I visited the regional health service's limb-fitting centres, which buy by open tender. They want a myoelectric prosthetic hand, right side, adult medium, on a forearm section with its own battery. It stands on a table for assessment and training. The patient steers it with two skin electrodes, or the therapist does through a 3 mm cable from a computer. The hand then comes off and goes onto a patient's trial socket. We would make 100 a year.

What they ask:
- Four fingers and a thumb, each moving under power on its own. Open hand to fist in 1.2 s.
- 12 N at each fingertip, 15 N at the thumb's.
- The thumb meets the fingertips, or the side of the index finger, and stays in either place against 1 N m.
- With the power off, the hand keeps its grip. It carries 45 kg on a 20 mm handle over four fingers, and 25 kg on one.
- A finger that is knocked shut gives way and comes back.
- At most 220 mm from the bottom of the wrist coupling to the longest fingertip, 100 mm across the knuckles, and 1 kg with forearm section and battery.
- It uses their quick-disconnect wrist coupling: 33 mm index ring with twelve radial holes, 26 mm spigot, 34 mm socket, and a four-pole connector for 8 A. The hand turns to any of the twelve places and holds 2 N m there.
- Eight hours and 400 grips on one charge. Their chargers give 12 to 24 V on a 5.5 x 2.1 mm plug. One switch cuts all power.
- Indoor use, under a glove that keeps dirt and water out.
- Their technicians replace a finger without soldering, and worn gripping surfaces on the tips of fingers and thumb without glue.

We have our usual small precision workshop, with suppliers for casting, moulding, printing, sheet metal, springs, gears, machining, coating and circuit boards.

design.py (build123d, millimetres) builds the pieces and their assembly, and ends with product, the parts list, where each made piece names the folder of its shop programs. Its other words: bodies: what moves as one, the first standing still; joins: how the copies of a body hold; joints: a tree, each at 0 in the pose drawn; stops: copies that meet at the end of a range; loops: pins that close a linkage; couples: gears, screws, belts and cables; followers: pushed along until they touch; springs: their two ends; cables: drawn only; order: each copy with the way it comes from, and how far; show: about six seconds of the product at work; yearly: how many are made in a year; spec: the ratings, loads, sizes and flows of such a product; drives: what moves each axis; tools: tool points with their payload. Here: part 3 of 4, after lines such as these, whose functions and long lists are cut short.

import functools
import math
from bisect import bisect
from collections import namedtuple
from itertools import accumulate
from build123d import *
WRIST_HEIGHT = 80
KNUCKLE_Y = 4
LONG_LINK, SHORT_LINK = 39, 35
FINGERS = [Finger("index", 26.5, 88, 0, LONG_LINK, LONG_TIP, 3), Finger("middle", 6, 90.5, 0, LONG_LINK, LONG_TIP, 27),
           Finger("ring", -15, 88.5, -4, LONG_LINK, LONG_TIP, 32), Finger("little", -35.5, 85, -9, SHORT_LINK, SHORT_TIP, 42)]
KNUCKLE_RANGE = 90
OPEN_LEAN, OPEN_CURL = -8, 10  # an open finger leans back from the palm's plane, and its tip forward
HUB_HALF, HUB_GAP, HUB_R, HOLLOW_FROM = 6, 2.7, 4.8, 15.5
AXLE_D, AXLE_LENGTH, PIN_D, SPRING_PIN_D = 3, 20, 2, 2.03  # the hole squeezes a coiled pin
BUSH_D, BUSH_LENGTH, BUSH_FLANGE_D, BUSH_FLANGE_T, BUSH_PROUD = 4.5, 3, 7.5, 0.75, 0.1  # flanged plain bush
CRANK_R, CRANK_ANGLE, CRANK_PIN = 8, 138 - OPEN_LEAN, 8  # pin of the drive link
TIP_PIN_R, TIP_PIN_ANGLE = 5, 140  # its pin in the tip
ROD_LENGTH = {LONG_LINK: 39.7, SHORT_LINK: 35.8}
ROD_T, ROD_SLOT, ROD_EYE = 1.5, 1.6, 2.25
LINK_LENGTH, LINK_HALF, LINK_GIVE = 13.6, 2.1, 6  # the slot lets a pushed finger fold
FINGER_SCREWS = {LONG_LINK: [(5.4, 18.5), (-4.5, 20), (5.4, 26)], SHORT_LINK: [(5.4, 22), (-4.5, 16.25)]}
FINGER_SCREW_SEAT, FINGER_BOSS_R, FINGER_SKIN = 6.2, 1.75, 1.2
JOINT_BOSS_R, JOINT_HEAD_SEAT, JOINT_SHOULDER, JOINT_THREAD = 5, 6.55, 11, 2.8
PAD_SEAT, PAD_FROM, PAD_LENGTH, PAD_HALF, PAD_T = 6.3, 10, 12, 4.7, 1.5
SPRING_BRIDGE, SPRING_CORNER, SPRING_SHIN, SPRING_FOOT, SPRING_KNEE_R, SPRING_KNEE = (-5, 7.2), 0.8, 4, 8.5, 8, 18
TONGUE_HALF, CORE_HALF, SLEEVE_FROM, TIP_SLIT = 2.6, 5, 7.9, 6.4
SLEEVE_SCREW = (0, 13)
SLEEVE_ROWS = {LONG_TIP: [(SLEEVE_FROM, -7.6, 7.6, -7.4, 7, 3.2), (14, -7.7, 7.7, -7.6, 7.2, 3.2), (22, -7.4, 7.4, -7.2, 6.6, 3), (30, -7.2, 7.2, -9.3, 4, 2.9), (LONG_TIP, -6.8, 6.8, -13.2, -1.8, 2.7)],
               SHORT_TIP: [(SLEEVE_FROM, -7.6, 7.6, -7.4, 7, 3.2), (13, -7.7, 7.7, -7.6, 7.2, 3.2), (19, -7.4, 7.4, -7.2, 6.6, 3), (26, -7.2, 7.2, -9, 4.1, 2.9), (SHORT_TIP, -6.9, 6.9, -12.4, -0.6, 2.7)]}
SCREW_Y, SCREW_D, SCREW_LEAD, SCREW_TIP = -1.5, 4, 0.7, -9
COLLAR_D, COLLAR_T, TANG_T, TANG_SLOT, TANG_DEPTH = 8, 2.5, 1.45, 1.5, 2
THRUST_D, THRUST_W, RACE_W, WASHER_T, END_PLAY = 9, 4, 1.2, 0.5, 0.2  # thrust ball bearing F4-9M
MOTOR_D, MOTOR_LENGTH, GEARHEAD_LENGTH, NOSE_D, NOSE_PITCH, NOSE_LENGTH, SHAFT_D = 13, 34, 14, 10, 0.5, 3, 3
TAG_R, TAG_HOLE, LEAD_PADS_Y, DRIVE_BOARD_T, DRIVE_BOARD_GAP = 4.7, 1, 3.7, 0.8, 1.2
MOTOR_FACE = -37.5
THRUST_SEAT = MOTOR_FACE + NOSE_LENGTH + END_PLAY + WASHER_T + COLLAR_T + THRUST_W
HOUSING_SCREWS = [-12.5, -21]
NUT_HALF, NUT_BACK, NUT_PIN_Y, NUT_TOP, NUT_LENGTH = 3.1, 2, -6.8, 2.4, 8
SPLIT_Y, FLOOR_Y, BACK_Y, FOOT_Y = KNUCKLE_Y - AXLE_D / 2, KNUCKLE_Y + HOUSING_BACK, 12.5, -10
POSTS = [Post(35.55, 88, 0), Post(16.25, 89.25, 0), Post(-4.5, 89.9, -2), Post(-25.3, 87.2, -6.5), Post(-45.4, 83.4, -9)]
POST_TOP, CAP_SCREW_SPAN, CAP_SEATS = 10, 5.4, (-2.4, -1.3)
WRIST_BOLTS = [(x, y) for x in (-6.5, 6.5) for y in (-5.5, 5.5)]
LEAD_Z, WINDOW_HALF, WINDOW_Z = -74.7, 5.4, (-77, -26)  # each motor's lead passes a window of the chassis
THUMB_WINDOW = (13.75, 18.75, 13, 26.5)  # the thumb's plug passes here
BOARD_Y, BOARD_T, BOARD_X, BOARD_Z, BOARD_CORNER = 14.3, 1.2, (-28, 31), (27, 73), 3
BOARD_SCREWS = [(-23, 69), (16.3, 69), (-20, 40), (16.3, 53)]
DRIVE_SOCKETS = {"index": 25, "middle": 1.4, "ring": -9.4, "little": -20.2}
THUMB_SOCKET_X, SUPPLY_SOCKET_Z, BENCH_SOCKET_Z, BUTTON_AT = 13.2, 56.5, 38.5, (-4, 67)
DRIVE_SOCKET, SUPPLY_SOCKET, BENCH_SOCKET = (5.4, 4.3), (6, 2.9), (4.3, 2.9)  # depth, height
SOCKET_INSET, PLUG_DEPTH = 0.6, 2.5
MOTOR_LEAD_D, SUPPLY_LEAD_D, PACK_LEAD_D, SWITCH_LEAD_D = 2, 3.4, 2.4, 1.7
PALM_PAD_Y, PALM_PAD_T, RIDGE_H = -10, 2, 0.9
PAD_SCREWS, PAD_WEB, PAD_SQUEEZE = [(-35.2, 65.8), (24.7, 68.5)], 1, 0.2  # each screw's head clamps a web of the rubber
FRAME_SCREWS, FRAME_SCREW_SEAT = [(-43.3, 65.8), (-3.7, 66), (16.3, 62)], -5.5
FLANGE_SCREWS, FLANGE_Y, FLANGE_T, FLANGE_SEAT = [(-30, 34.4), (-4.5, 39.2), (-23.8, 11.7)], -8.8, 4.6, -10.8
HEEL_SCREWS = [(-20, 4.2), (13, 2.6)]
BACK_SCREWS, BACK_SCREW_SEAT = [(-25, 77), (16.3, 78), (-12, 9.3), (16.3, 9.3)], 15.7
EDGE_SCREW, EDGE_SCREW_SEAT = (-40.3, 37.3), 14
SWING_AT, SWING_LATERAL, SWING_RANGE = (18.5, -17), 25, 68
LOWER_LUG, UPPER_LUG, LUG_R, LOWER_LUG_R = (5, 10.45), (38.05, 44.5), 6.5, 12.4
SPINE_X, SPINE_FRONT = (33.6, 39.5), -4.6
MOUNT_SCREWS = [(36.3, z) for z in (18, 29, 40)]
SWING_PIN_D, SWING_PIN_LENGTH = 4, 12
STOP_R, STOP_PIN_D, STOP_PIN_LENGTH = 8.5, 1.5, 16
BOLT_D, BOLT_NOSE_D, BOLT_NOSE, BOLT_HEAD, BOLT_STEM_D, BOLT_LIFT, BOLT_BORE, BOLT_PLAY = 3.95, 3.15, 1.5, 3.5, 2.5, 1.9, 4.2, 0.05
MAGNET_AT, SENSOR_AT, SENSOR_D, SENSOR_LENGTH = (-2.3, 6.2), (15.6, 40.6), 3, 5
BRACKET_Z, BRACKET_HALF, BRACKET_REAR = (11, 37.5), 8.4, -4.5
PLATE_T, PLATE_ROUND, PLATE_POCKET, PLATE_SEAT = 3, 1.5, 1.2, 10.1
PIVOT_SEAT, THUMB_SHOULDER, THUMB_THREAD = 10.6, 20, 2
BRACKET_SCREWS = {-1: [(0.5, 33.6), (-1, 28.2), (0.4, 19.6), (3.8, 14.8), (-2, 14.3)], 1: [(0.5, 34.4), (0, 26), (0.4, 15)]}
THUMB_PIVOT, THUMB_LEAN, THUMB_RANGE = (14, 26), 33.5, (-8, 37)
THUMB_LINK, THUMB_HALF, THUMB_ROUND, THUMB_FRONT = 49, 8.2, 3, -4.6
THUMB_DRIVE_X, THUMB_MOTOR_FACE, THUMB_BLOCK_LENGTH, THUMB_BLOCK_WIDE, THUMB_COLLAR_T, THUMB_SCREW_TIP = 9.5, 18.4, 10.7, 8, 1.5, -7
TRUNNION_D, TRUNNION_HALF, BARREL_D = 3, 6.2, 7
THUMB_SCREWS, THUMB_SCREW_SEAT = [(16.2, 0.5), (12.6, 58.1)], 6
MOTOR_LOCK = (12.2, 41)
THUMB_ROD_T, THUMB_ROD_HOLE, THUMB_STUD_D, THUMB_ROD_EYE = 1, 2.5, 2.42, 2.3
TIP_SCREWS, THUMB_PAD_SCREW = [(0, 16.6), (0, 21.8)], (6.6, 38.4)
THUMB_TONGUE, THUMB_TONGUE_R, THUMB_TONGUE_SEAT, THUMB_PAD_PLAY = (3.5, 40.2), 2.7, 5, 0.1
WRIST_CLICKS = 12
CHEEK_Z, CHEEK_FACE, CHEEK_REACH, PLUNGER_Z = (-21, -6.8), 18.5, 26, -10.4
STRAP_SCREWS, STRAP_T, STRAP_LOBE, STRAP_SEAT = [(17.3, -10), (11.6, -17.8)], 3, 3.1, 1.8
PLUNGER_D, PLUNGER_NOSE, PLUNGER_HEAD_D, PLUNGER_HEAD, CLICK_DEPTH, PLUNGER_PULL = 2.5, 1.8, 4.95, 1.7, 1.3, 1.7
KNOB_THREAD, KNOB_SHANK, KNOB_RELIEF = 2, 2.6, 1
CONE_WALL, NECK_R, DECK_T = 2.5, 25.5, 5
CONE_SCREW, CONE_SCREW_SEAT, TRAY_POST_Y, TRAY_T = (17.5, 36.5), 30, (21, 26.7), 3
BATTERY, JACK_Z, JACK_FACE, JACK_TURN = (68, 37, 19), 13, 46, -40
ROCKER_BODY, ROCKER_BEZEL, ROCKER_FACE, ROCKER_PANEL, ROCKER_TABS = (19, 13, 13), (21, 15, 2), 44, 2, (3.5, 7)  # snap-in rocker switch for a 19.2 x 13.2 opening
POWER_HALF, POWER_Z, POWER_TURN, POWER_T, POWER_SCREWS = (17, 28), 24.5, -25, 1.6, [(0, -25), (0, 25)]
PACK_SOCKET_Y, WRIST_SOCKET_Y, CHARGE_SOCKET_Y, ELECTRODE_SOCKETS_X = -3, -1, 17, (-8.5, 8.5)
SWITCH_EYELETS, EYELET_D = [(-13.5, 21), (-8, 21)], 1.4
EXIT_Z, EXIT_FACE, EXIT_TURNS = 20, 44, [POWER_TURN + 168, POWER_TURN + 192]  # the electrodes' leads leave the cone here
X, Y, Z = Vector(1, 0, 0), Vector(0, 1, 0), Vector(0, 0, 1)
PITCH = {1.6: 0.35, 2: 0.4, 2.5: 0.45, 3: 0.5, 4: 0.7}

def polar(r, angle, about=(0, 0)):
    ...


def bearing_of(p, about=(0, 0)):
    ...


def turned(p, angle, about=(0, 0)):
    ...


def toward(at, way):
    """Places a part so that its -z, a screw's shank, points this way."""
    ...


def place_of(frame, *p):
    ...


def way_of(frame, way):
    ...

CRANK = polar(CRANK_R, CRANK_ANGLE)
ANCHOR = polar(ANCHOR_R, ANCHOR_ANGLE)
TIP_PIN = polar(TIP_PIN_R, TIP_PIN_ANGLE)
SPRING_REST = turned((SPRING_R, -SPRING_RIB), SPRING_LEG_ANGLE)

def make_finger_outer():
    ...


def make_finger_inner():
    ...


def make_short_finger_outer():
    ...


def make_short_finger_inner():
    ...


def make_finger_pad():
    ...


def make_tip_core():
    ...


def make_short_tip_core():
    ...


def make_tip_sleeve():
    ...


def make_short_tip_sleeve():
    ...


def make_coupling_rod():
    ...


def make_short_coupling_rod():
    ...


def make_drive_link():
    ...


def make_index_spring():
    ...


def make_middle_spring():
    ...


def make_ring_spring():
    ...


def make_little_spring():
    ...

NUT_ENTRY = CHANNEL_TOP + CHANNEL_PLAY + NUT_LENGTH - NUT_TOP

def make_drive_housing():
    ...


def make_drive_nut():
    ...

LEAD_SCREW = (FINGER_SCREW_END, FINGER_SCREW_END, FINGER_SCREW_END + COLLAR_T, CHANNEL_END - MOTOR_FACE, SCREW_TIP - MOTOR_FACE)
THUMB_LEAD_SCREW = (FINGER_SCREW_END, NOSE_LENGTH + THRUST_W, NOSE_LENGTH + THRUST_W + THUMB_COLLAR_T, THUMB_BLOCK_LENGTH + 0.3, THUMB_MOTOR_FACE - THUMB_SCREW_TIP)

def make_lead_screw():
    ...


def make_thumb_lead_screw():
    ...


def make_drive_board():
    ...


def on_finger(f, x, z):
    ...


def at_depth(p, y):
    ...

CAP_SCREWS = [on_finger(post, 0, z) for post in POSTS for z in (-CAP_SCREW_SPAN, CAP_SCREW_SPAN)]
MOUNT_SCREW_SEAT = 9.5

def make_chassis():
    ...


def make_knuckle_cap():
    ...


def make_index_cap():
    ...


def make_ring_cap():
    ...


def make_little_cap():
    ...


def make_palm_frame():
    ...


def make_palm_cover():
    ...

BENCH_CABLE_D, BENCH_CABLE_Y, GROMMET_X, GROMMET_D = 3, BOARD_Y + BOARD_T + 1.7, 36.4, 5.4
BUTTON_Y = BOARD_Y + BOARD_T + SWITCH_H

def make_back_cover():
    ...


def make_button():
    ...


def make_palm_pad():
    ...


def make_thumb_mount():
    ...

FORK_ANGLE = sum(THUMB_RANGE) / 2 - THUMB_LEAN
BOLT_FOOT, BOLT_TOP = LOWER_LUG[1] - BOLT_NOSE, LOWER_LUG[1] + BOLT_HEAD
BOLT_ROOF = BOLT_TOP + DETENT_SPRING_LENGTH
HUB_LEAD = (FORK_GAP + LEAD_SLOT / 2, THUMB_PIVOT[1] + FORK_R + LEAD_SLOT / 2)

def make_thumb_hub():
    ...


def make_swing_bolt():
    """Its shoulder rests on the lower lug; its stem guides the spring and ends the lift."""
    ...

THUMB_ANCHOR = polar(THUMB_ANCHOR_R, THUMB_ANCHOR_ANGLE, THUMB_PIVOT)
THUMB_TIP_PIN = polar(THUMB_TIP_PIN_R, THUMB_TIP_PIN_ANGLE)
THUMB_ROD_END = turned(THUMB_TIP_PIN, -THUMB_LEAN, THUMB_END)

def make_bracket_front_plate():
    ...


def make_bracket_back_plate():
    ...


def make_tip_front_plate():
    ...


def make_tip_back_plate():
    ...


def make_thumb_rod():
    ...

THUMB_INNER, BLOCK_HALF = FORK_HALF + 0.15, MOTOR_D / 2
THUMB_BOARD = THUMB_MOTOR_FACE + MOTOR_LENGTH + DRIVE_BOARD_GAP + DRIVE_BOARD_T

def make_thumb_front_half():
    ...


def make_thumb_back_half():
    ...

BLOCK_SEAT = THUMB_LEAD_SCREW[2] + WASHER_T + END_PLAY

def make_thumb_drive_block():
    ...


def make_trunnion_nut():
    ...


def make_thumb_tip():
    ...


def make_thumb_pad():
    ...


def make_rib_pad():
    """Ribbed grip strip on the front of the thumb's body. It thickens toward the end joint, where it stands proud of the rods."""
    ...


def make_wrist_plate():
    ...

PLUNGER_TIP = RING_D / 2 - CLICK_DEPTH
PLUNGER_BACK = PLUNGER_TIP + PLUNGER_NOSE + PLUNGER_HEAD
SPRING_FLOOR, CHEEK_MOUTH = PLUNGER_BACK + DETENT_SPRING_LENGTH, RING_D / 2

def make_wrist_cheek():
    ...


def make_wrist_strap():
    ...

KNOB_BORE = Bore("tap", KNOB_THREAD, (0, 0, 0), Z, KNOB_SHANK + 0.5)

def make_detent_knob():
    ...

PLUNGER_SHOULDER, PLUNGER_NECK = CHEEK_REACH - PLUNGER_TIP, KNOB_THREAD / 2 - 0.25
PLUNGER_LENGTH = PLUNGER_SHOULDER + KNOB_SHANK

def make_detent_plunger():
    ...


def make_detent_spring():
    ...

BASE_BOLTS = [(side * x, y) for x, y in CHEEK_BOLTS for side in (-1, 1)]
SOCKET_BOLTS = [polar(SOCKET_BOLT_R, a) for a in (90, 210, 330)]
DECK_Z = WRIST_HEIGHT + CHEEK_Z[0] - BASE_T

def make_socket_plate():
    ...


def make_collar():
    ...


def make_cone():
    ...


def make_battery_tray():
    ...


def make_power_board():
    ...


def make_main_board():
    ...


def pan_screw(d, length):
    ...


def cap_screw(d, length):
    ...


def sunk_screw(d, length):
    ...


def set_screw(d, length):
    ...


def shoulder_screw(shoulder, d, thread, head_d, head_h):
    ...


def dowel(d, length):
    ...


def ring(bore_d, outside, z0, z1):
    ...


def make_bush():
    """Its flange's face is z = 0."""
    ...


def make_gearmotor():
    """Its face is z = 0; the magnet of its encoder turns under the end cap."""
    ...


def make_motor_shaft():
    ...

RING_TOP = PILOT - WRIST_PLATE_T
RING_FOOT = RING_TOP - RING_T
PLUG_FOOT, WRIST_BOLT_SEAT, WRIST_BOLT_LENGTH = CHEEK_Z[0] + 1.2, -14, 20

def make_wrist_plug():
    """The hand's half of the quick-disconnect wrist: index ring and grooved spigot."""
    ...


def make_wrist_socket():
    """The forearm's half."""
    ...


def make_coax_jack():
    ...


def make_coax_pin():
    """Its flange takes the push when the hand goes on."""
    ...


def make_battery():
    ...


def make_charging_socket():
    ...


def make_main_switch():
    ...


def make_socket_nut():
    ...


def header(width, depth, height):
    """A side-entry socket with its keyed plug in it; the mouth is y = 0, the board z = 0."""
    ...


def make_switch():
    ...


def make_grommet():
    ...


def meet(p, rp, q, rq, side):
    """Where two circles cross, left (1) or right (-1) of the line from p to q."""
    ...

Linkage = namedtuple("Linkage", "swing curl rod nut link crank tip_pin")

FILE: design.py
def linkage(f, bend):
    """Angles of first link, tip, rod and drive link, and the nut's place, at a knuckle angle."""
    swing = OPEN_LEAN + bend
    joint, crank = turned((0, f.length), swing), turned(CRANK, swing)
    tip_pin = meet(ANCHOR, ROD_LENGTH[f.length], joint, TIP_PIN_R, 1)
    nut = crank[1] - math.sqrt(LINK_LENGTH ** 2 - (crank[0] - NUT_PIN_Y) ** 2)
    curl = (bearing_of(tip_pin, joint) - TIP_PIN_ANGLE - swing) % 360
    return Linkage(swing, curl, bearing_of(tip_pin, ANCHOR) - 90, nut, bearing_of(crank, (NUT_PIN_Y, nut)) - 90, crank, tip_pin)


HAND = Pos(0, 0, WRIST_HEIGHT)
CONE_FRAME = Rot(0, 0, -360 / WRIST_CLICKS)
WRIST = HAND * CONE_FRAME
ON_X, ON_Y = Rot(0, 90, 0), Rot(-90, 0, 0)  # turn a part's z onto x or y
FLAT_ON_X, FLAT_ON_Y = Plane.YZ.location, Plane.XZ.location
Digit = namedtuple("Digit", "f pose base first tip motor")
DIGITS = []
for f in FINGERS:
    pose, base = linkage(f, f.bend), HAND * Pos(f.x, KNUCKLE_Y, f.z) * Rot(0, f.fan, 0)
    first = base * Rot(pose.swing, 0, 0)
    DIGITS.append(Digit(f, pose, base, first, first * Pos(0, 0, f.length) * Rot(pose.curl, 0, 0), base * Pos(0, SCREW_Y, MOTOR_FACE)))
LONG, SHORT = DIGITS[:3], DIGITS[3:]
BRACKET = HAND * Pos(*SWING_AT, 0) * Rot(0, 0, -SWING_LATERAL)
THUMB = BRACKET * Pos(at_depth(THUMB_PIVOT, 0)) * Rot(0, THUMB_LEAN, 0)
THUMB_TIP = THUMB * Pos(0, 0, THUMB_LINK)
THUMB_MOTOR = THUMB * Pos(THUMB_DRIVE_X, 0, THUMB_MOTOR_FACE) * Rot(180, 0, 0)
TRUNNION_Z = THUMB_DRIVE_X * math.tan(math.radians(sum(THUMB_RANGE) / 2))
MOTORS = [d.motor for d in DIGITS] + [THUMB_MOTOR * Rot(0, 0, 90)]
BOARD = HAND * Plane(origin=(0, BOARD_Y, 0), x_dir=-X, z_dir=Y).location
WRIST_DETENT = WRIST * Pos(0, 0, PLUNGER_Z) * Rot(0, -90, 0)
JACK, POWER = CONE_FRAME * Rot(0, 0, JACK_TURN), CONE_FRAME * Pos(0, 0, POWER_Z) * Rot(0, 0, POWER_TURN)
ELECTRODE_EXITS = [CONE_FRAME * Rot(0, 0, turn) for turn in EXIT_TURNS]
SOCKET_MOUTH, POWER_MOUTH = BOARD_Z[0] + SOCKET_INSET, [half - SOCKET_INSET for half in POWER_HALF]


def on_board(x, z, turn=0):
    return BOARD * Pos(-x, z, BOARD_T) * Rot(0, 0, turn)


def on_power_board(x, y, turn=0):
    return POWER * Pos(x, y, POWER_T) * Rot(0, 0, turn)


def rod_place(d):
    return d.base * Pos(-ROD_T / 2, *ANCHOR) * Rot(d.pose.rod, 0, 0) * FLAT_ON_X


def thumb_rod_place(side):
    y = side * (BRACKET_HALF + (PLATE_POCKET - 0.1) / 2) + THUMB_ROD_T / 2
    return BRACKET * Pos(at_depth(THUMB_ANCHOR, y)) * Rot(0, 90 - bearing_of(THUMB_ROD_END, THUMB_ANCHOR), 0) * FLAT_ON_Y


if __name__ == "__main__":
    bush_places = ([d.first * toward((s * (HUB_HALF + BUSH_PROUD), 0, 0), X * -s) for d in DIGITS for s in (-1, 1)]
                   + [THUMB * toward((0, s * (THUMB_HALF + BUSH_PROUD), 0), Y * -s) for s in (-1, 1)])
    thrust_places = [d.base * Pos(0, SCREW_Y, THRUST_SEAT) * Rot(180, 0, 0) for d in DIGITS] + [THUMB_MOTOR * Pos(0, 0, NOSE_LENGTH)]
    washer_places = [d.motor * Pos(0, 0, NOSE_LENGTH) for d in DIGITS] + [THUMB_MOTOR * Pos(0, 0, BLOCK_SEAT - WASHER_T)] + [BRACKET * Pos(0, 0, z) for z in (LOWER_LUG[1], BRACKET_Z[1])]
    copies = lambda part, places: [place * part for place in places]
    cover_screws = lambda places, y, way: [HAND * toward(at_depth(p, y), way) for p in places]
    plate_screws = lambda frame, places: [frame * toward(at_depth(p, side * PLATE_SEAT), Y * -side) for side in (-1, 1) for p in places[side]]
    post_place = lambda post: HAND * Pos(post.x, 0, post.z) * Rot(0, post.fan, 0)
    halves = [WRIST * Rot(0, 0, a) for a in (0, 180)]
    assembly = Compound(children=[
        CONE_FRAME * make_cone(),  # Forearm cone-1
        CONE_FRAME * make_collar(),  # Collar-1
        CONE_FRAME * make_battery_tray(),  # Battery tray-1
        CONE_FRAME * Pos(0, 0, TRAY_T) * make_battery(),  # Battery-1
        POWER * make_power_board(),  # Power board-1
        *copies(pan_screw(2.2, 6.5), [POWER * Pos(*p, POWER_T) for p in POWER_SCREWS]),  # Power board screw
        on_power_board(-POWER_MOUTH[0], PACK_SOCKET_Y, -90) * header(14.5, *SUPPLY_SOCKET),  # Pack socket-1
        on_power_board(POWER_MOUTH[0], CHARGE_SOCKET_Y, 90) * header(10, *SUPPLY_SOCKET),  # Charge lead socket-1
        *copies(header(5, *BENCH_SOCKET), [on_power_board(x, -POWER_MOUTH[1]) for x in ELECTRODE_SOCKETS_X]),  # Electrode socket
        CONE_FRAME * make_main_switch(),  # Main switch-1
        *copies(pan_screw(2.9, 9.5), [CONE_FRAME * toward((-s * CONE_SCREW[0], s * CONE_SCREW_SEAT, CONE_SCREW[1]), Y * -s) for s in (-1, 1)]),  # Tray screw
        JACK * toward((0, JACK_FACE, JACK_Z), -Y) * make_charging_socket(),  # Charging socket-1
        JACK * toward((0, JACK_FACE - 3, JACK_Z), Y) * make_socket_nut(),  # Socket nut-1
        CONE_FRAME * Pos(0, 0, DECK_Z) * make_socket_plate(),  # Socket plate-1
        WRIST * make_wrist_socket(),  # Wrist socket-1
        WRIST * make_coax_pin(),  # Coaxial pin-1
        *copies(sunk_screw(2, 8), [CONE_FRAME * toward((*p, DECK_Z), Z) for p in SOCKET_BOLTS]),  # Socket screw
        *copies(make_wrist_cheek(), halves),  # Wrist cheek
        *copies(cap_screw(3, 14), [CONE_FRAME * toward((*p, DECK_Z - DECK_T), Z) for p in BASE_BOLTS]),  # Cheek bolt
        *copies(make_wrist_strap(), [h * Pos(0, -CHEEK_FACE, 0) for h in halves]),  # Wrist strap
        *copies(pan_screw(2, 5), [h * toward((s * x, -CHEEK_FACE - STRAP_SEAT, z), Y) for h in halves for x, z in STRAP_SCREWS for s in (-1, 1)]),  # Strap screw
        WRIST_DETENT * Pos(0, 0, PLUNGER_TIP) * make_detent_plunger(),  # Detent plunger-1
        BRACKET * Pos(STOP_R, 0, BOLT_FOOT) * make_swing_bolt(),  # Swing bolt-1
        *copies(make_detent_spring(), [WRIST_DETENT * Pos(0, 0, PLUNGER_BACK), BRACKET * Pos(STOP_R, 0, BOLT_TOP)]),  # Detent spring
        WRIST_DETENT * Pos(0, 0, CHEEK_REACH) * make_detent_knob(),  # Detent knob-1
        HAND * make_wrist_plug(),  # Wrist plug-1
        HAND * make_coax_jack(),  # Coaxial jack-1
        HAND * make_wrist_plate(),  # Wrist plate-1
        *copies(cap_screw(3, WRIST_BOLT_LENGTH), [HAND * toward((*p, WRIST_BOLT_SEAT), Z) for p in WRIST_BOLTS]),  # Wrist bolt
        HAND * make_chassis(),  # Chassis-1
        post_place(POSTS[0]) * make_index_cap(),  # Index cap-1
        *copies(make_knuckle_cap(), map(post_place, POSTS[1:4:2])),  # Knuckle cap
        post_place(POSTS[2]) * make_ring_cap(),  # Ring cap-1
        post_place(POSTS[4]) * make_little_cap(),  # Little cap-1
        *copies(pan_screw(2, 8), [HAND * toward(at_depth(p, CAP_SEATS[k % 2]), Y) for k, p in enumerate(CAP_SCREWS)]),  # Cap screw
        *copies(make_drive_housing(), [d.base for d in DIGITS]),  # Drive housing
        *copies(sunk_screw(2, 6), [d.base * toward((0, BACK_Y - KNUCKLE_Y, z), -Y) for d in DIGITS for z in HOUSING_SCREWS]),  # Housing screw
        *copies(make_gearmotor(), MOTORS),  # Gearmotor
        *copies(make_motor_shaft(), MOTORS),  # Gearmotor shaft
        *copies(make_drive_board(), [m * Pos(0, 0, -MOTOR_LENGTH - DRIVE_BOARD_GAP) * Rot(0, 180, 0) for m in MOTORS]),  # Drive board
        *copies(ring(SCREW_D + 0.2, THRUST_D, 0, RACE_W), thrust_places),  # Thrust race
        *copies(ring(SCREW_D, THRUST_D - 0.2, RACE_W, THRUST_W), thrust_places),  # Thrust cage
        *copies(ring(SCREW_D + 0.1, COLLAR_D, 0, WASHER_T), washer_places),  # Thrust washer
        *copies(make_lead_screw(), MOTORS[:4]),  # Lead screw
        *copies(make_drive_nut(), [d.base * Pos(0, 0, d.pose.nut) for d in DIGITS]),  # Drive nut
        *copies(dowel(SPRING_PIN_D, 6), [d.base * Pos(-3, NUT_PIN_Y, d.pose.nut) * ON_X for d in DIGITS]),  # Nut pin
        *copies(make_drive_link(), [d.base * Pos(-ROD_T / 2, NUT_PIN_Y, d.pose.nut) * Rot(d.pose.link, 0, 0) * FLAT_ON_X for d in DIGITS]),  # Drive link
        *copies(dowel(PIN_D, CRANK_PIN), [d.first * Pos(-CRANK_PIN / 2, *CRANK) * ON_X for d in DIGITS]),  # Crank pin
        *copies(dowel(AXLE_D, AXLE_LENGTH), [d.base * Pos(-AXLE_LENGTH / 2, 0, 0) * ON_X for d in DIGITS]),  # Knuckle axle
        *copies(make_bush(), bush_places),  # Bush
        *copies(make_finger_outer(), [d.first for d in LONG]),  # Finger outer half
        *copies(make_finger_inner(), [d.first for d in LONG]),  # Finger inner half
        SHORT[0].first * make_short_finger_outer(),  # Little finger outer half-1
        SHORT[0].first * make_short_finger_inner(),  # Little finger inner half-1
        *copies(pan_screw(1.6, 10), [d.first * toward((-FINGER_SCREW_SEAT, *p), X) for d in DIGITS for p in FINGER_SCREWS[d.f.length]]),  # Finger screw
        *copies(shoulder_screw(JOINT_SHOULDER, 2, JOINT_THREAD, 5, 1.4), [d.first * toward((-JOINT_HEAD_SEAT, 0, d.f.length), X) for d in DIGITS]),  # Joint screw
        *copies(make_finger_pad(), [d.first * Pos(0, -PAD_SEAT, PAD_FROM) for d in DIGITS]),  # Finger pad
        DIGITS[0].first * Pos(0, 0, LONG_LINK) * make_index_spring(),  # Index return spring-1
        DIGITS[1].first * Pos(0, 0, LONG_LINK) * make_middle_spring(),  # Middle return spring-1
        DIGITS[2].first * Pos(0, 0, LONG_LINK) * make_ring_spring(),  # Ring return spring-1
        DIGITS[3].first * Pos(0, 0, SHORT_LINK) * make_little_spring(),  # Little return spring-1
        *copies(make_coupling_rod(), map(rod_place, LONG)),  # Coupling rod
        rod_place(SHORT[0]) * make_short_coupling_rod(),  # Little coupling rod-1
        *copies(dowel(SPRING_PIN_D, 5), [place * ON_X for d in DIGITS for place in (d.base * Pos(-2.5, *ANCHOR), d.tip * Pos(-2.5, *TIP_PIN))]),  # Rod pin
        *copies(make_tip_core(), [d.tip for d in LONG]),  # Fingertip core
        SHORT[0].tip * make_short_tip_core(),  # Little fingertip core-1
        *copies(make_tip_sleeve(), [d.tip for d in LONG]),  # Fingertip sleeve
        SHORT[0].tip * make_short_tip_sleeve(),  # Little fingertip sleeve-1
        *copies(pan_screw(1.6, 4), [d.tip * toward((-CORE_HALF, *SLEEVE_SCREW), X) for d in DIGITS]),  # Sleeve screw
        HAND * make_thumb_mount(),  # Thumb mount-1
        *copies(cap_screw(2.5, 12), cover_screws(MOUNT_SCREWS, MOUNT_SCREW_SEAT, -Y)),  # Mount screw
        HAND * Pos(at_depth(SENSOR_AT, SPINE_FRONT - SENSOR_LENGTH)) * ON_Y * dowel(SENSOR_D, SENSOR_LENGTH),  # Hall switch-1
        BRACKET * make_thumb_hub(),  # Thumb hub-1
        *copies(dowel(SWING_PIN_D, SWING_PIN_LENGTH), [BRACKET * Pos(0, 0, z) for z in (LOWER_LUG[0], UPPER_LUG[1] - SWING_PIN_LENGTH)]),  # Swing pin
        BRACKET * Pos(STOP_R, 0, BOLT_FOOT + BOLT_BORE - STOP_PIN_LENGTH) * dowel(STOP_PIN_D, STOP_PIN_LENGTH),  # Stop pin-1
        BRACKET * Pos(*MAGNET_AT, BRACKET_Z[1] - 1) * dowel(3, 1),  # Magnet-1
        BRACKET * make_bracket_front_plate(),  # Bracket front plate-1
        BRACKET * make_bracket_back_plate(),  # Bracket back plate-1
        *copies(pan_screw(2, 5), plate_screws(BRACKET, BRACKET_SCREWS) + plate_screws(THUMB_TIP, {-1: TIP_SCREWS, 1: TIP_SCREWS})),  # Plate screw
        *copies(shoulder_screw(THUMB_SHOULDER, 2, THUMB_THREAD, 5, 1.6), [frame * toward((0, -PIVOT_SEAT, 0), Y) for frame in (THUMB, THUMB_TIP)]),  # Thumb pivot screw
        THUMB * make_thumb_front_half(),  # Thumb front half-1
        THUMB * make_thumb_back_half(),  # Thumb back half-1
        *copies(pan_screw(2, 10), [THUMB * toward(at_depth(p, -THUMB_SCREW_SEAT), Y) for p in THUMB_SCREWS]),  # Thumb screw
        THUMB * toward(at_depth(MOTOR_LOCK, -2 - math.sqrt(BLOCK_HALF ** 2 - (MOTOR_LOCK[0] - THUMB_DRIVE_X - 1.14) ** 2)), Y) * set_screw(3, 2),  # Motor lock screw-1
        THUMB_MOTOR * make_thumb_drive_block(),  # Thumb drive block-1
        MOTORS[4] * make_thumb_lead_screw(),  # Thumb lead screw-1
        THUMB * Pos(THUMB_DRIVE_X, 0, TRUNNION_Z) * Plane(origin=(0, 0, 0), x_dir=Z, z_dir=Y).location * make_trunnion_nut(),  # Trunnion nut-1
        THUMB * make_rib_pad(),  # Thumb rib pad-1
        *copies(make_thumb_rod(), map(thumb_rod_place, (-1, 1))),  # Thumb rod
        THUMB_TIP * make_tip_front_plate(),  # Thumb tip front plate-1
        THUMB_TIP * make_tip_back_plate(),  # Thumb tip back plate-1
        THUMB_TIP * make_thumb_tip(),  # Thumb tip-1
        THUMB_TIP * make_thumb_pad(),  # Thumb pad-1
        THUMB_TIP * toward(at_depth(THUMB_PAD_SCREW, -THUMB_TONGUE_SEAT - PAD_WEB + PAD_SQUEEZE), Y) * pan_screw(1.6, 4),  # Sleeve screw-5
        BOARD * make_main_board(),  # Main board-1
        *copies(pan_screw(2, 5), cover_screws(BOARD_SCREWS, BOARD_Y + BOARD_T, -Y)),  # Board screw
        *copies(header(8, *DRIVE_SOCKET), [on_board(x, SOCKET_MOUTH) for x in DRIVE_SOCKETS.values()]),  # Drive socket
        on_board(THUMB_SOCKET_X, SOCKET_MOUTH) * header(11, *DRIVE_SOCKET),  # Thumb socket-1
        *copies(header(16, *SUPPLY_SOCKET), [on_board(BOARD_X[0] + SOCKET_INSET, SUPPLY_SOCKET_Z, 90), on_power_board(POWER_MOUTH[0], WRIST_SOCKET_Y, 90)]),  # Supply socket
        on_board(BOARD_X[1] - SOCKET_INSET, BENCH_SOCKET_Z, -90) * header(6, *BENCH_SOCKET),  # Command socket-1
        on_board(*BUTTON_AT) * make_switch(),  # Mode switch-1
        HAND * make_back_cover(),  # Back cover-1
        HAND * Pos(at_depth(BUTTON_AT, BUTTON_Y)) * ON_Y * make_button(),  # Mode button-1
        *copies(make_grommet(), [HAND * Pos(GROMMET_X, BENCH_CABLE_Y, BENCH_SOCKET_Z) * ON_X, *(way * Pos(0, EXIT_FACE, EXIT_Z) * ON_Y for way in ELECTRODE_EXITS)]),  # Grommet
        HAND * make_palm_frame(),  # Palm frame-1
        HAND * make_palm_cover(),  # Palm cover-1
        HAND * make_palm_pad(),  # Palm pad-1
        *copies(pan_screw(2, 12), cover_screws(FRAME_SCREWS, FRAME_SCREW_SEAT, Y)),  # Frame screw
        *copies(pan_screw(2, 6), cover_screws(HEEL_SCREWS, FOOT_Y - 2, Y) + cover_screws(BACK_SCREWS, BACK_SCREW_SEAT, -Y)),  # Cover screw
        HAND * toward(at_depth(EDGE_SCREW, EDGE_SCREW_SEAT), -Y) * pan_screw(2, 5),  # Edge screw-1
        *copies(pan_screw(2.2, 6.5), cover_screws(FLANGE_SCREWS, FLANGE_SEAT, Y)),  # Flange screw
        *copies(pan_screw(2.2, 4.5), cover_screws(PAD_SCREWS, PALM_PAD_Y - PAD_WEB + PAD_SQUEEZE, Y)),  # Pad screw
    ])


# ================================================================ the product
def made(name, material, finish, **more):
    return name, {"folder": name.lower().replace(" ", "_"), "material": material, "finish": finish, **more}


def bought(name, what, **more):
    return name, {"bought": what, **more}


def thread(male, d, pitch, start, end):
    return {"male": male, "d": d, "pitch": pitch, "from": list(start), "to": list(end)}


def each(piece, *numbers):
    return [f"{piece}-{n}" for n in numbers]

def some(piece, first, last):
    return each(piece, *range(first, last + 1))


def hinge(name, on, moves, frame, at, axis, **more):
    return {"name": name, "type": "hinge", "on": on, "moves": moves, "at": place_of(frame, *at), "axis": way_of(frame, axis), **more}


def slide(name, on, moves, frame, at, axis, **more):
    return {**hinge(name, on, moves, frame, at, axis, **more), "type": "slide"}


def loop(first, second, frame, at, axis, **more):
    return {"between": [first, second], "at": place_of(frame, *at), "axis": way_of(frame, axis), **more}


def put(copies, frame=None, way=Z, travel=30, **more):
    copies = [copies] if isinstance(copies, str) else copies
    return {"put": copies} if frame is None else {"put": copies, "from": way_of(frame, way), "travel": travel, **more}


def group(name, *steps):
    return {"group": name, "steps": list(steps)}


def cable(d, finish, *stops):
    return {"d": d, "finish": finish, "through": [[body_name, place_of(frame, *at), way_of(frame, Vector(way).normalized())] for body_name, frame, at, way in stops]}


ALLOY, PLAIN_ALLOY, STAINLESS, SHEET, BRONZE = "aluminium 7075-T6", "aluminium 6061-T6", "stainless steel 303", "stainless spring steel 301", "phosphor bronze"
BRIGHT, GREY, BLACK, CHAMPAGNE = "aluminium", "#45484a anodised aluminium", "#1e2022 anodised aluminium", "#b09c78 anodised aluminium"
GEARMOTOR = "DC motor 13 mm 7.4 V 1.8 A at stall with 16:1 gearhead and encoder magnet, 0.11 N m at stall, 1000 rpm free"
THRUST_BEARING = "thrust ball bearing F4-9M 4x9x4"
COUPLING, COAX = "quick-disconnect prosthetic wrist coupling with ball lock and index ring", "coaxial wrist connector, 4-pole slip ring 8 A"
WHITE_RUBBER, BLACK_RUBBER, BLACK_PLASTIC = "#efebe2 rubber", "black rubber", "#202428 plastic"

pieces = dict([
    made("Forearm cone", "PA12", "#1c2126 plastic"), made("Collar", "PA12", "#f0ece6 plastic"), made("Battery tray", "PA12", BLACK_PLASTIC),
    made("Socket plate", PLAIN_ALLOY, BLACK), made("Wrist plate", PLAIN_ALLOY, BLACK), made("Wrist strap", PLAIN_ALLOY, CHAMPAGNE),
    made("Wrist cheek", PLAIN_ALLOY, CHAMPAGNE),
    made("Detent knob", STAINLESS, "stainless steel", threads=[thread(False, KNOB_THREAD, PITCH[KNOB_THREAD], (0, 0, 0), (0, 0, KNOB_BORE.depth))]),
    made("Detent plunger", "stainless steel 17-4 PH H900", "stainless steel", threads=[thread(True, KNOB_THREAD, PITCH[KNOB_THREAD], (0, 0, PLUNGER_SHOULDER + KNOB_RELIEF), (0, 0, PLUNGER_LENGTH))]),
    made("Detent spring", "spring steel", "steel"), made("Swing bolt", STAINLESS, "stainless steel"),
    made("Chassis", ALLOY, BRIGHT), *(made(f"{name} cap", PLAIN_ALLOY, BRIGHT) for name in ("Index", "Knuckle", "Ring", "Little")),
    made("Drive housing", ALLOY, GREY),
    made("Lead screw", STAINLESS, "stainless steel", threads=[thread(True, SCREW_D, SCREW_LEAD, (0, 0, LEAD_SCREW[3]), (0, 0, LEAD_SCREW[4]))]),
    made("Thumb lead screw", STAINLESS, "stainless steel", threads=[thread(True, SCREW_D, SCREW_LEAD, (0, 0, THUMB_LEAD_SCREW[3]), (0, 0, THUMB_LEAD_SCREW[4]))]),
    made("Drive nut", BRONZE, "bronze", threads=[thread(False, SCREW_D, SCREW_LEAD, (0, SCREW_Y, NUT_TOP), (0, SCREW_Y, NUT_TOP - NUT_LENGTH))]),
    made("Trunnion nut", BRONZE, "bronze", threads=[thread(False, SCREW_D, SCREW_LEAD, (-BARREL_D / 2, 0, 0), (BARREL_D / 2, 0, 0))]),
    made("Drive link", SHEET, "blackened steel"), made("Coupling rod", SHEET, "stainless steel"), made("Little coupling rod", SHEET, "stainless steel"), made("Thumb rod", SHEET, "stainless steel"),
    *(made(f"{size} {side} half", ALLOY, BLACK) for size in ("Finger", "Little finger") for side in ("outer", "inner")),
    *(made(f"{f.name.title()} return spring", "stainless spring steel 301", "stainless steel", flexible=True) for f in FINGERS),
    made("Finger pad", "rubber EPDM", BLACK_RUBBER), made("Thumb rib pad", "rubber EPDM", "#6a6e72 rubber"), made("Mode button", "silicone", "#6a6e72 rubber"),
    made("Fingertip core", ALLOY, BLACK), made("Little fingertip core", ALLOY, BLACK),
    made("Fingertip sleeve", "silicone", WHITE_RUBBER), made("Little fingertip sleeve", "silicone", WHITE_RUBBER),
    made("Thumb pad", "rubber EPDM", WHITE_RUBBER), made("Palm pad", "rubber EPDM", "#c4c6c3 rubber"),
    *(made(name, ALLOY, GREY) for name in ("Thumb mount", "Thumb hub", "Bracket front plate", "Bracket back plate", "Thumb front half", "Thumb back half", "Thumb drive block", "Thumb tip front plate", "Thumb tip back plate")),
    made("Thumb tip", PLAIN_ALLOY, GREY),
    made("Palm frame", "PA12", "#2a2628 plastic"), made("Palm cover", "PA12", "#2b3439 plastic"), made("Back cover", "PA12", BLACK_PLASTIC),
    made("Main board", "FR4", "green"), made("Drive board", "FR4", "green"), made("Power board", "FR4", "green"),
    bought("Gearmotor", GEARMOTOR, material="steel", finish="blackened steel", grams=22, threads=[thread(True, NOSE_D, NOSE_PITCH, (0, 0, 0), (0, 0, NOSE_LENGTH))]),
    bought("Gearmotor shaft", GEARMOTOR, material="steel", finish="steel", grams=0.6),
    bought("Bush", "flanged polymer plain bush iglidur GFM-0304-03, 3 x 4.5 x 3, 80 MPa", material="PA6-GF30", finish="#55595c plastic", grams=0.07),
    bought("Thrust race", THRUST_BEARING, material="bearing steel 100Cr6", finish="steel", grams=0.4), bought("Thrust cage", THRUST_BEARING, material="bearing steel 100Cr6", finish="steel", grams=0.7),
    bought("Thrust washer", "polymer thrust washer 4x8x0.5", material="PTFE", finish="black plastic", grams=0.04),
    bought("Wrist plug", COUPLING, material="aluminium", finish=BLACK, grams=22),
    bought("Wrist socket", COUPLING, material="stainless steel", finish="blackened steel", grams=24, threads=[thread(False, 2, PITCH[2], (*p, CHEEK_Z[0]), (*p, CHEEK_Z[0] + 5)) for p in SOCKET_BOLTS]),
    bought("Coaxial jack", COAX, material="PA6-GF30", finish="black plastic", grams=2), bought("Coaxial pin", COAX, material="PA6-GF30", finish="brass", grams=2),
    bought("Battery", "Li-ion battery pack 7.4 V 2.2 Ah 10 A, two 18650 cells with protection circuit, thermistor and a lead with keyed plug", material="PVC", finish="blue plastic", grams=98),
    bought("Charging socket", "JACK 5.5x2.1"), bought("Socket nut", "ISO4035 M8x1"),
    bought("Main switch", "snap-in rocker switch 21 x 15, on-off, 10 A at 12 V DC, 4.8 mm tabs", material="PA6", finish="black plastic", grams=4),
    bought("Hall switch", "Hall switch 3 x 5 mm, 3.3 V, with lead", material="PA6-GF30", finish="black plastic", grams=0.3), bought("Magnet", "MAGNET 3x1"),
    bought("Drive socket", "Molex Pico-Clasp 6-way side-entry socket, 2 A, with its keyed plug", material="PA6", finish="white plastic", grams=0.2),
    bought("Thumb socket", "Molex Pico-Clasp 9-way side-entry socket, 2 A, with its keyed plug", material="PA6", finish="white plastic", grams=0.2),
    *(bought(name, f"Molex Pico-Lock 1.5 {ways}-way socket, 2.5 A a way, with its keyed plug", material="PA6", finish="black plastic", grams=0.3)
      for name, ways in (("Supply socket", 8), ("Pack socket", 7), ("Charge lead socket", 4))),
    *(bought(name, f"JST SH {ways}-way side-entry socket with its keyed plug", material="PA6", finish="white plastic", grams=0.2) for name, ways in (("Command socket", 4), ("Electrode socket", 3))),
    bought("Mode switch", "tactile switch 4.2 x 3.2 x 2.5, 50 mA", material="PA6", finish="black plastic", grams=0.1),
    bought("Grommet", "strain relief grommet for 3 mm cable", material="rubber EPDM", finish=BLACK_RUBBER, grams=0.2),
    bought("Joint screw", f"socket shoulder screw 3 x {JOINT_SHOULDER} M2, stainless, with thread lock", material="stainless steel", finish="stainless steel", grams=0.9, threads=[thread(True, 2, PITCH[2], (0, 0, -JOINT_SHOULDER), (0, 0, -JOINT_SHOULDER - JOINT_THREAD))]),
    bought("Thumb pivot screw", f"socket shoulder screw 3 x {THUMB_SHOULDER} M2, stainless, with thread lock", material="stainless steel", finish="stainless steel", grams=1.4, threads=[thread(True, 2, PITCH[2], (0, 0, -THUMB_SHOULDER), (0, 0, -THUMB_SHOULDER - THUMB_THREAD))]),
    *(bought(name, f"heavy coiled spring pin ISO 8748 {size}", material="stainless steel 420", finish="stainless steel", grams=0.1) for name, size in (("Nut pin", "2 x 6"), ("Rod pin", "2 x 5"))),
    *(bought(name, f"hardened dowel pin ISO 8734 {size}", material="bearing steel 100Cr6", finish="steel", grams=grams)
      for name, size, grams in (("Crank pin", "2 x 8", 0.2), ("Knuckle axle", "3 x 20", 1.1), ("Stop pin", "1.5 x 16", 0.2))),
    # Every machine screw, and each gearmotor's nose, goes in with thread lock.
    *(bought(name, what, finish="stainless steel") for name, what in {
        "Tray screw": "TAPPING 2.9x9.5", "Socket screw": "ISO10642 M2x8", "Cheek bolt": "ISO4762 M3x14", "Strap screw": "ISO7045 M2x5", "Wrist bolt": "ISO4762 M3x20", "Cap screw": "ISO7045 M2x8",
        "Housing screw": "ISO10642 M2x6", "Finger screw": "ISO7045 M1.6x10", "Sleeve screw": "ISO7045 M1.6x4", "Mount screw": "ISO4762 M2.5x12", "Plate screw": "ISO7045 M2x5", "Thumb screw": "ISO7045 M2x10",
        "Motor lock screw": "ISO4026 M3x2", "Board screw": "ISO7045 M2x5", "Frame screw": "ISO7045 M2x12", "Cover screw": "ISO7045 M2x6", "Flange screw": "TAPPING 2.2x6.5", "Pad screw": "TAPPING 2.2x4.5",
        "Edge screw": "ISO7045 M2x5", "Power board screw": "TAPPING 2.2x6.5", "Swing pin": "ISO2338 4x12"}.items())])

SOCKETS = [*some("Drive socket", 1, 4), "Thumb socket-1", "Supply socket-1", "Command socket-1", "Mode switch-1"]
POWER_SOCKETS = ["Pack socket-1", "Supply socket-2", "Charge lead socket-1", *some("Electrode socket", 1, 2)]
CAPS = ["Index cap-1", "Knuckle cap-1", "Ring cap-1", "Knuckle cap-2", "Little cap-1"]
bodies = {
    "forearm": ["Forearm cone-1"],
    "palm": ["Chassis-1", "Wrist plug-1", "Coaxial jack-1", "Wrist plate-1", *some("Wrist bolt", 1, 4), *CAPS, *some("Cap screw", 1, 10), *some("Housing screw", 1, 8), "Thumb mount-1", *some("Mount screw", 1, 3),
             "Hall switch-1", *each("Thrust washer", 6, 7), "Main board-1", *some("Board screw", 1, 4), *SOCKETS, "Back cover-1", "Mode button-1", "Grommet-1", "Palm frame-1", "Palm cover-1", "Palm pad-1",
             *some("Frame screw", 1, 3), *some("Cover screw", 1, 6), "Edge screw-1", *some("Flange screw", 1, 3), *some("Pad screw", 1, 2)],
    "wrist plunger": ["Detent plunger-1", "Detent knob-1"], "swing bolt": ["Swing bolt-1", "Stop pin-1"],
    "thumb bracket": ["Thumb hub-1", *some("Swing pin", 1, 2), "Detent spring-2", "Magnet-1", "Bracket front plate-1", "Bracket back plate-1", *some("Plate screw", 1, 8), "Thumb pivot screw-1"],
    "thumb": ["Thumb front half-1", "Thumb back half-1", *some("Thumb screw", 1, 2), "Motor lock screw-1", "Thumb drive block-1", "Gearmotor-5", "Drive board-5", "Thrust race-5", "Thrust washer-5", "Thumb rib pad-1", *each("Bush", 9, 10)],
    "thumb tip": ["Thumb tip-1", "Thumb pad-1", "Sleeve screw-5", "Thumb tip front plate-1", "Thumb tip back plate-1", *some("Plate screw", 9, 12), "Thumb pivot screw-2"],
    "thumb front rod": ["Thumb rod-1"], "thumb back rod": ["Thumb rod-2"], "thumb nut": ["Trunnion nut-1"], "thumb screw": ["Thumb lead screw-1", "Gearmotor shaft-5", "Thrust cage-5"]}
joins = [["Battery-1", "Battery tray-1", "glue"], ["Collar-1", "Forearm cone-1", "glue"], ["Coaxial pin-1", "Socket plate-1", "press"], ["Coaxial jack-1", "Wrist plug-1", "press"],
         ["Main switch-1", "Forearm cone-1", "snap"], *([grommet, "Forearm cone-1", "snap"] for grommet in each("Grommet", 2, 3)), *([s, "Power board-1", "solder"] for s in POWER_SOCKETS),
         *([s, "Main board-1", "solder"] for s in SOCKETS), *([f"Drive board-{n}", f"Gearmotor-{n}", "solder"] for n in range(1, 6)),
         ["Palm pad-1", "Palm frame-1", "snap"], ["Hall switch-1", "Thumb mount-1", "glue"], ["Magnet-1", "Thumb hub-1", "glue"],
         *([pin, "Thumb hub-1", "press"] for pin in ("Swing pin-1", "Swing pin-2")), ["Stop pin-1", "Swing bolt-1", "glue"],
         ["Bush-9", "Thumb front half-1", "press"], ["Bush-10", "Thumb back half-1", "press"],
         ["Thumb rib pad-1", "Thumb front half-1", "glue"], ["Thumb pad-1", "Thumb tip-1", "snap"]]
# Locks: 2 N m on the wrist are 125 N on its plunger's nose, 1 N m on the swing 120 N on its bolt's; neither lifts them.
joints = [hinge("wrist turn", "forearm", "palm", HAND, (0, 0, RING_FOOT), Z, holds_by=["Detent plunger-1", "Wrist plug-1"], after={"wrist lock": PLUNGER_PULL}),
          slide("wrist lock", "forearm", "wrist plunger", WRIST_DETENT, (0, 0, PLUNGER_TIP), Z, range=[0, PLUNGER_PULL]),
          hinge("thumb swing", "palm", "thumb bracket", BRACKET, (0, 0, THUMB_PIVOT[1]), -Z, range=[0, SWING_RANGE], holds_by=["Swing bolt-1", "Thumb mount-1"], after={"swing lock": BOLT_LIFT}),
          slide("swing lock", "thumb bracket", "swing bolt", BRACKET, (STOP_R, 0, BOLT_TOP), Z, range=[0, BOLT_LIFT]),
          hinge("thumb base", "thumb bracket", "thumb", THUMB, (0, 0, 0), -Y, range=list(THUMB_RANGE)),
          hinge("thumb end joint", "thumb", "thumb tip", THUMB_TIP, (0, 0, 0), -Y),
          *(hinge(f"thumb {name} rod", "thumb bracket", f"thumb {name} rod", BRACKET, at_depth(THUMB_ANCHOR, side * (BRACKET_HALF + 0.5)), -Y) for name, side in (("front", -1), ("back", 1))),
          hinge("thumb screw", "thumb", "thumb screw", THUMB_MOTOR, (0, 0, THUMB_LEAD_SCREW[1]), Z),
          slide("thumb nut", "thumb", "thumb nut", THUMB, (THUMB_DRIVE_X, 0, TRUNNION_Z), -Z)]
loops = [*(loop(f"thumb {name} rod", "thumb tip", THUMB_TIP, at_depth(THUMB_TIP_PIN, side * (BRACKET_HALF + 0.5)), Y) for name, side in (("front", -1), ("back", 1))),
         loop("thumb bracket", "thumb nut", THUMB, (THUMB_DRIVE_X, 0, TRUNNION_Z), Y, type="slot", along=way_of(BRACKET, Vector(at_depth(polar(1, FORK_ANGLE), 0))))]
# Each motor turns its screw, and the screw moves nut and digit; the couples name the same ratio from the nut's side
couples = [{"follows": "thumb screw", "drive": "thumb nut", "ratio": -360 / SCREW_LEAD, "between": ["Thumb lead screw-1", "Trunnion nut-1"]}]
# Drives: a finger's 0.088 N m at 1.5 A give 265 N on a greased M4 screw, which locks itself (lead angle 3.6, friction angle 7 degrees). About 215 N reach its link:
#   1.35 N m open, 1.7 from 30 to 60 degrees and 1 shut; at the fingertip's pad 12 N open, 19 N at 30 degrees, 23 N at 60. The thumb, at 1.43 A, gets 1.9 N m, 15 N at its pad.
#   "rated" is no continuous torque: it is the grip that a motor builds in a second, and that its screw then holds without current
drives = [{"joint": "thumb base", "by": ["Gearmotor-5", "Gearmotor shaft-5"], "rated": 1.5, "peak": 1.9, "speed": 65}]
springs = [{"copy": "Detent spring-1", "from": ["forearm", place_of(WRIST_DETENT, 0, 0, SPRING_FLOOR)], "to": ["wrist plunger", place_of(WRIST_DETENT, 0, 0, PLUNGER_BACK)]},
           {"copy": "Detent spring-2", "from": ["thumb bracket", place_of(BRACKET, STOP_R, 0, BOLT_ROOF)], "to": ["swing bolt", place_of(BRACKET, STOP_R, 0, BOLT_TOP)]}]
finger_units, followers, tools, cables = [], [], [], []
for n, (f, pose, base, first, tip, motor) in enumerate(DIGITS, 1):
    name, short = f.name, f.length == SHORT_LINK
    outer, inner, rod, core, sleeve = (f"Little {p.lower()}-1" if short else f"{p}-{n}" for p in ("Finger outer half", "Finger inner half", "Coupling rod", "Fingertip core", "Fingertip sleeve"))
    housing, case, shaft, board, race, cage, washer, screw, nut, nut_pin, link, crank_pin, axle, joint_screw, pad, sleeve_screw = (f"{p}-{n}" for p in (
        "Drive housing", "Gearmotor", "Gearmotor shaft", "Drive board", "Thrust race", "Thrust cage", "Thrust washer", "Lead screw", "Drive nut", "Nut pin", "Drive link", "Crank pin", "Knuckle axle", "Joint screw", "Finger pad", "Sleeve screw"))
    bushes, (anchor_pin, tip_pin) = (each(p, 2 * n - 1, 2 * n) for p in ("Bush", "Rod pin"))
    screws, spring = some("Finger screw", 3 * n - 2, 3 * n - short), f"{name.title()} return spring-1"
    bodies["palm"] += [housing, case, board, race, washer, axle, anchor_pin]
    bodies |= {f"{name} finger": [outer, inner, *screws, joint_screw, pad, spring, *bushes], f"{name} tip": [core, sleeve, sleeve_screw, tip_pin],
               f"{name} rod": [rod], f"{name} link": [link], f"{name} crank pin": [crank_pin], f"{name} nut": [nut, nut_pin], f"{name} screw": [screw, shaft, cage]}
    joins += [[axle, housing, "press"], [anchor_pin, housing, "press"], [tip_pin, core, "press"], [nut_pin, nut, "press"], [pad, inner, "glue"],
              [bushes[0], outer, "press"], [bushes[1], inner, "press"], [sleeve, core, "snap"]]
    # The crank pin is shut in between the finger's halves; its "give" is the slot of the link, in which it runs
    joints += [hinge(f"{name} knuckle", "palm", f"{name} finger", base, (0, 0, 0), X, range=[-f.bend, KNUCKLE_RANGE - f.bend]),
               hinge(f"{name} middle joint", f"{name} finger", f"{name} tip", tip, (0, 0, 0), X),
               hinge(f"{name} rod", "palm", f"{name} rod", base, (0, *ANCHOR), X),
               hinge(f"{name} screw", "palm", f"{name} screw", motor, (0, 0, LEAD_SCREW[2]), Z),
               slide(f"{name} nut", "palm", f"{name} nut", base, (0, SCREW_Y, pose.nut), Z),
               hinge(f"{name} link", f"{name} nut", f"{name} link", base, (0, NUT_PIN_Y, pose.nut), X),
               slide(f"{name} give", f"{name} link", f"{name} crank pin", base, (0, *pose.crank), Vector(0, *polar(1, pose.link - 90)), range=[0, LINK_GIVE], after={f"{name} knuckle": KNUCKLE_RANGE - f.bend})]
    followers.append({"joint": f"{name} give", "between": [crank_pin, link], "toward": -1})
    loops += [loop(f"{name} rod", f"{name} tip", base, (0, *pose.tip_pin), X), loop(f"{name} crank pin", f"{name} finger", base, (0, *pose.crank), X)]
    couples.append({"follows": f"{name} screw", "drive": f"{name} nut", "ratio": -360 / SCREW_LEAD, "between": [screw, nut]})
    drives.append({"joint": f"{name} knuckle", "by": [case, shaft], "rated": 1.2, "peak": 1.7, "speed": 90})
    springs.append({"copy": spring, "from": [f"{name} finger", place_of(first, 0, SPRING_REST[0], f.length + SPRING_REST[1])], "to": [f"{name} tip", place_of(tip, 0, *SPRING_BRIDGE)]})
    tools.append({"on": sleeve, "at": place_of(tip, 0, SLEEVE_ROWS[f.tip][-2][3], SLEEVE_ROWS[f.tip][-2][0]), "payload_kg": 1.2})
    finger_units += [
        group(f"{name} slider", put(nut), put(link, base, -Y, 20), put(nut_pin, base, X, 12)),
        group(f"{name} outer half", put(outer), put(bushes[0], base, -X, 10)),
        group(f"{name} inner half", put(inner), put(bushes[1], base, X, 10), put(crank_pin, base, -X, 10)),
        group(f"{name} motor", put([case, shaft]), put(board, base, -Z, 10)),
        group(f"{name} unit", put(housing), put(axle, base, X, 20), {"put": [f"@{name} slider"], "path": [way_of(base, Z * (NUT_ENTRY - pose.nut)), way_of(base, Y * -20)]},
              put([race, cage], base, -Z, 20), put(screw, base, -Z, 40), put(washer, base, -Z, 15), put(f"@{name} motor", base, -Z, 15),
              put(rod, first, Z, 20), put(anchor_pin, base, X, 12), put(core, tip, Z, 20), put(tip_pin, base, X, 12), put(spring, tip, -Y, 20),
              put(f"@{name} inner half", base, X, 20), put(f"@{name} outer half", base, -X, 20), put([*screws, joint_screw], base, -X, 20),
              put(pad, first, -Y, 8), put(sleeve, tip, Z, 40), put(sleeve_screw, base, -X, 12))]
    tail, x = on_finger(f, 0, LEAD_Z), DRIVE_SOCKETS[name]
    cables.append(cable(MOTOR_LEAD_D, "black rubber", ("palm", base, (0, SCREW_Y + LEAD_PADS_Y, LEAD_Z), Y), ("palm", HAND, at_depth(tail, BACK_Y - 0.5), Y),
                        ("palm", HAND, (x, BENCH_CABLE_Y - 0.2, SOCKET_MOUTH - PLUG_DEPTH), Z)))

# Supply: 7.4 V from the battery (protected, 10 A) through the power board's 8 A fuse, the main switch and the coaxial wrist connector (8 A) to the main board.
#   The main switch is the stop: it lies in the live core, and cuts drives, logic, electrodes and the bare wrist pin. A grip stays locked without current.
#   Motor rail 7.4 V: five H-bridges (three DRV8411, 1.65 to 11 V, 4 A peak), one to each drive socket and the thumb socket. Each limits its motor, a finger's to 1.5 A and the thumb's to 1.43 A,
#   so five stalled motors draw 7.4 A, or 2.5 A on each of the three cores and contacts that a pole has.
#   Logic rail 3.3 V, 0.1 A, from the board's regulator: processor, radio, beeper, the two-channel Hall latches of the drive boards and the thumb's Hall switch.
#   Charging: 12 to 24 V from the charging socket through a fuse and a diode to the power board's charger (8.4 V, 1 A), which reads the pack's thermistor.
# Each drive's six-core lead carries motor, 3.3 V, ground and two encoder phases; the Hall switch has three more ways of the thumb's plug.
# The two electrodes plug into the power board through the cone's grommets, and reach the processor over the wrist's other two poles; on the bench the outer cable brings serial commands.
# The mode button changes the grip set; held down, it has the processor put the bridges to sleep.
LEAD_Y, PLUG_Z, POWER_PLUG, WINDOW_X = BENCH_CABLE_Y - 0.2, POWER_T + 1.6, POWER_MOUTH[0] + PLUG_DEPTH, sum(THUMB_WINDOW[:2]) / 2
TAB_Y = ROCKER_FACE - ROCKER_BODY[2] - ROCKER_TABS[1]
cables += [
    cable(MOTOR_LEAD_D, "black rubber", ("thumb", THUMB, (THUMB_DRIVE_X - LEAD_PADS_Y, 0, THUMB_BOARD + 1.2), (-1, 0, 0.3)), ("thumb", THUMB, (-0.9, 0, THUMB_LINK + 5), (-1, 0, -1)), ("thumb", THUMB, (-2.55, 0, THUMB_LINK), -Z),
          ("thumb", THUMB, (-1, 0.5, 30), -Z), ("thumb", THUMB, (-0.2, 1.5, 9), (-0.3, 0.1, -1)), ("thumb bracket", BRACKET, (6, *HUB_LEAD), -X), ("thumb bracket", BRACKET, (BRACKET_REAR + 1, *HUB_LEAD), -X),
          ("palm", HAND, (14, -5, HUB_LEAD[1] - 1), (0.2, 1, -0.4)), ("palm", HAND, (WINDOW_X, 3, 23), (0, 1, -1)), ("palm", HAND, (WINDOW_X, 11, 18), Y), ("palm", HAND, (THUMB_SOCKET_X + 1.5, LEAD_Y, SOCKET_MOUTH - PLUG_DEPTH), Z)),
    cable(1, "black rubber", ("palm", HAND, at_depth(SENSOR_AT, SPINE_FRONT), Y), ("palm", HAND, (SENSOR_AT[0], 2, 33), (0, 0.3, -1)), ("palm", HAND, (WINDOW_X - 1, 11, 21), (0, 1, -0.3)),
          ("palm", HAND, (THUMB_SOCKET_X - 3, LEAD_Y, SOCKET_MOUTH - PLUG_DEPTH), Z)),
    cable(SUPPLY_LEAD_D, "red rubber", ("palm", HAND, (0, -1, RING_TOP - 1), Z), ("palm", HAND, (0, 7, 2.2), (0, 1, 0.15)), ("palm", HAND, (0, 12.5, 3), (0, 1, 0.25)), ("palm", HAND, (-3.5, 19.5, 11), (-0.6, 0.1, 1)),
          ("palm", HAND, (-12, 19.6, 17), (-1, 0, 0.3)), ("palm", HAND, (-23, 18.6, 20), (-1, -0.2, 0.5)), ("palm", HAND, (-33, 15.8, 35), (-0.3, 0, 1)), ("palm", HAND, (-37, 15.8, 49), Z),
          ("palm", HAND, (BOARD_X[0] + SOCKET_INSET - PLUG_DEPTH, LEAD_Y, SUPPLY_SOCKET_Z), X)),
    cable(SUPPLY_LEAD_D, "red rubber", ("forearm", POWER, (POWER_PLUG, WRIST_SOCKET_Y, PLUG_Z + 0.2), X), ("forearm", POWER, (28, 0, 11), Z), ("forearm", POWER, (18, 0, 19), -X), ("forearm", POWER, (9, 0, 19.5), (-1, 0, 0.2)),
          ("forearm", CONE_FRAME, (0, 0, DECK_Z), Z)),
    *(cable(PACK_LEAD_D, f"{colour} rubber", ("forearm", CONE_FRAME, (-BATTERY[0] / 2 + 4.5 - side * 2, -8, TRAY_T + BATTERY[2]), (0, 0.7, 1)), ("forearm", POWER, (-25.5 - side * 2, side * 2.5 - 11.5, PLUG_Z), (0.1, 1, 0)),
            ("forearm", POWER, (-POWER_PLUG, PACK_SOCKET_Y + side * 3, PLUG_Z + 0.2), X)) for colour, side in (("red", 1), ("black", -1))),
    *(cable(SWITCH_LEAD_D, "red rubber", ("forearm", POWER, (*eyelet, 0), -Z), ("forearm", CONE_FRAME, (side * ROCKER_TABS[0], TAB_Y, JACK_Z + 1), (0, 0.5, -1))) for eyelet, side in zip(SWITCH_EYELETS, (-1, 1))),
    cable(2, "black rubber", ("forearm", JACK, (0, JACK_FACE - 13, JACK_Z), (0, -1, 0.3)), ("forearm", POWER, (18, 26, -3.5), (1, -0.3, 0.5)), ("forearm", POWER, (25.5, 21.5, 1), (0, -1, 0.4)),
          ("forearm", POWER, (POWER_PLUG, CHARGE_SOCKET_Y, PLUG_Z), -X)),
    cable(BENCH_CABLE_D, "#2a282c rubber", ("palm", HAND, (BOARD_X[1] - SOCKET_INSET + PLUG_DEPTH, BENCH_CABLE_Y, BENCH_SOCKET_Z), X), ("palm", HAND, (GROMMET_X + 5, BENCH_CABLE_Y, BENCH_SOCKET_Z), X),
          ("palm", HAND, (58, 10, 10), (0.35, -0.2, -1)), ("palm", HAND, (66, 5, -15), (0.2, -0.1, -1)), ("palm", HAND, (74, 2, -50), (0.15, -0.05, -1)), ("palm", HAND, (90, 0, BENCH_CABLE_D / 2 - WRIST_HEIGHT), X))]

order = [
    *finger_units,
    group("thumb motor", put(["Gearmotor-5", "Gearmotor shaft-5"]), put("Drive board-5", THUMB, Z, 10)),
    group("thumb drive", put("Thumb drive block-1"), put("Thrust washer-5", THUMB, Z, 15), put("Thumb lead screw-1", THUMB, Z, 35), put(["Thrust race-5", "Thrust cage-5"], THUMB, Z, 15),
          put("@thumb motor", THUMB, Z, 15), put("Trunnion nut-1", THUMB, -Z, 20)),
    group("thumb front", put("Thumb front half-1"), put("Bush-9", THUMB, -Y, 10)),
    group("thumb back", put("Thumb back half-1"), put("Bush-10", THUMB, Y, 10)),
    group("thumb end", put("Thumb tip-1"), put("Thumb pad-1", THUMB_TIP, -Y, 20), put("Sleeve screw-5", THUMB, -Y, 12), put("Thumb tip back plate-1", THUMB, Y, 10), put(each("Plate screw", 11, 12), THUMB, Y, 12)),
    *(group(f"{name} plate", put(f"Bracket {name} plate-1"), put(rod, THUMB, Y * -side, 10)) for name, rod, side in (("front", "Thumb rod-1", -1), ("back", "Thumb rod-2", 1))),
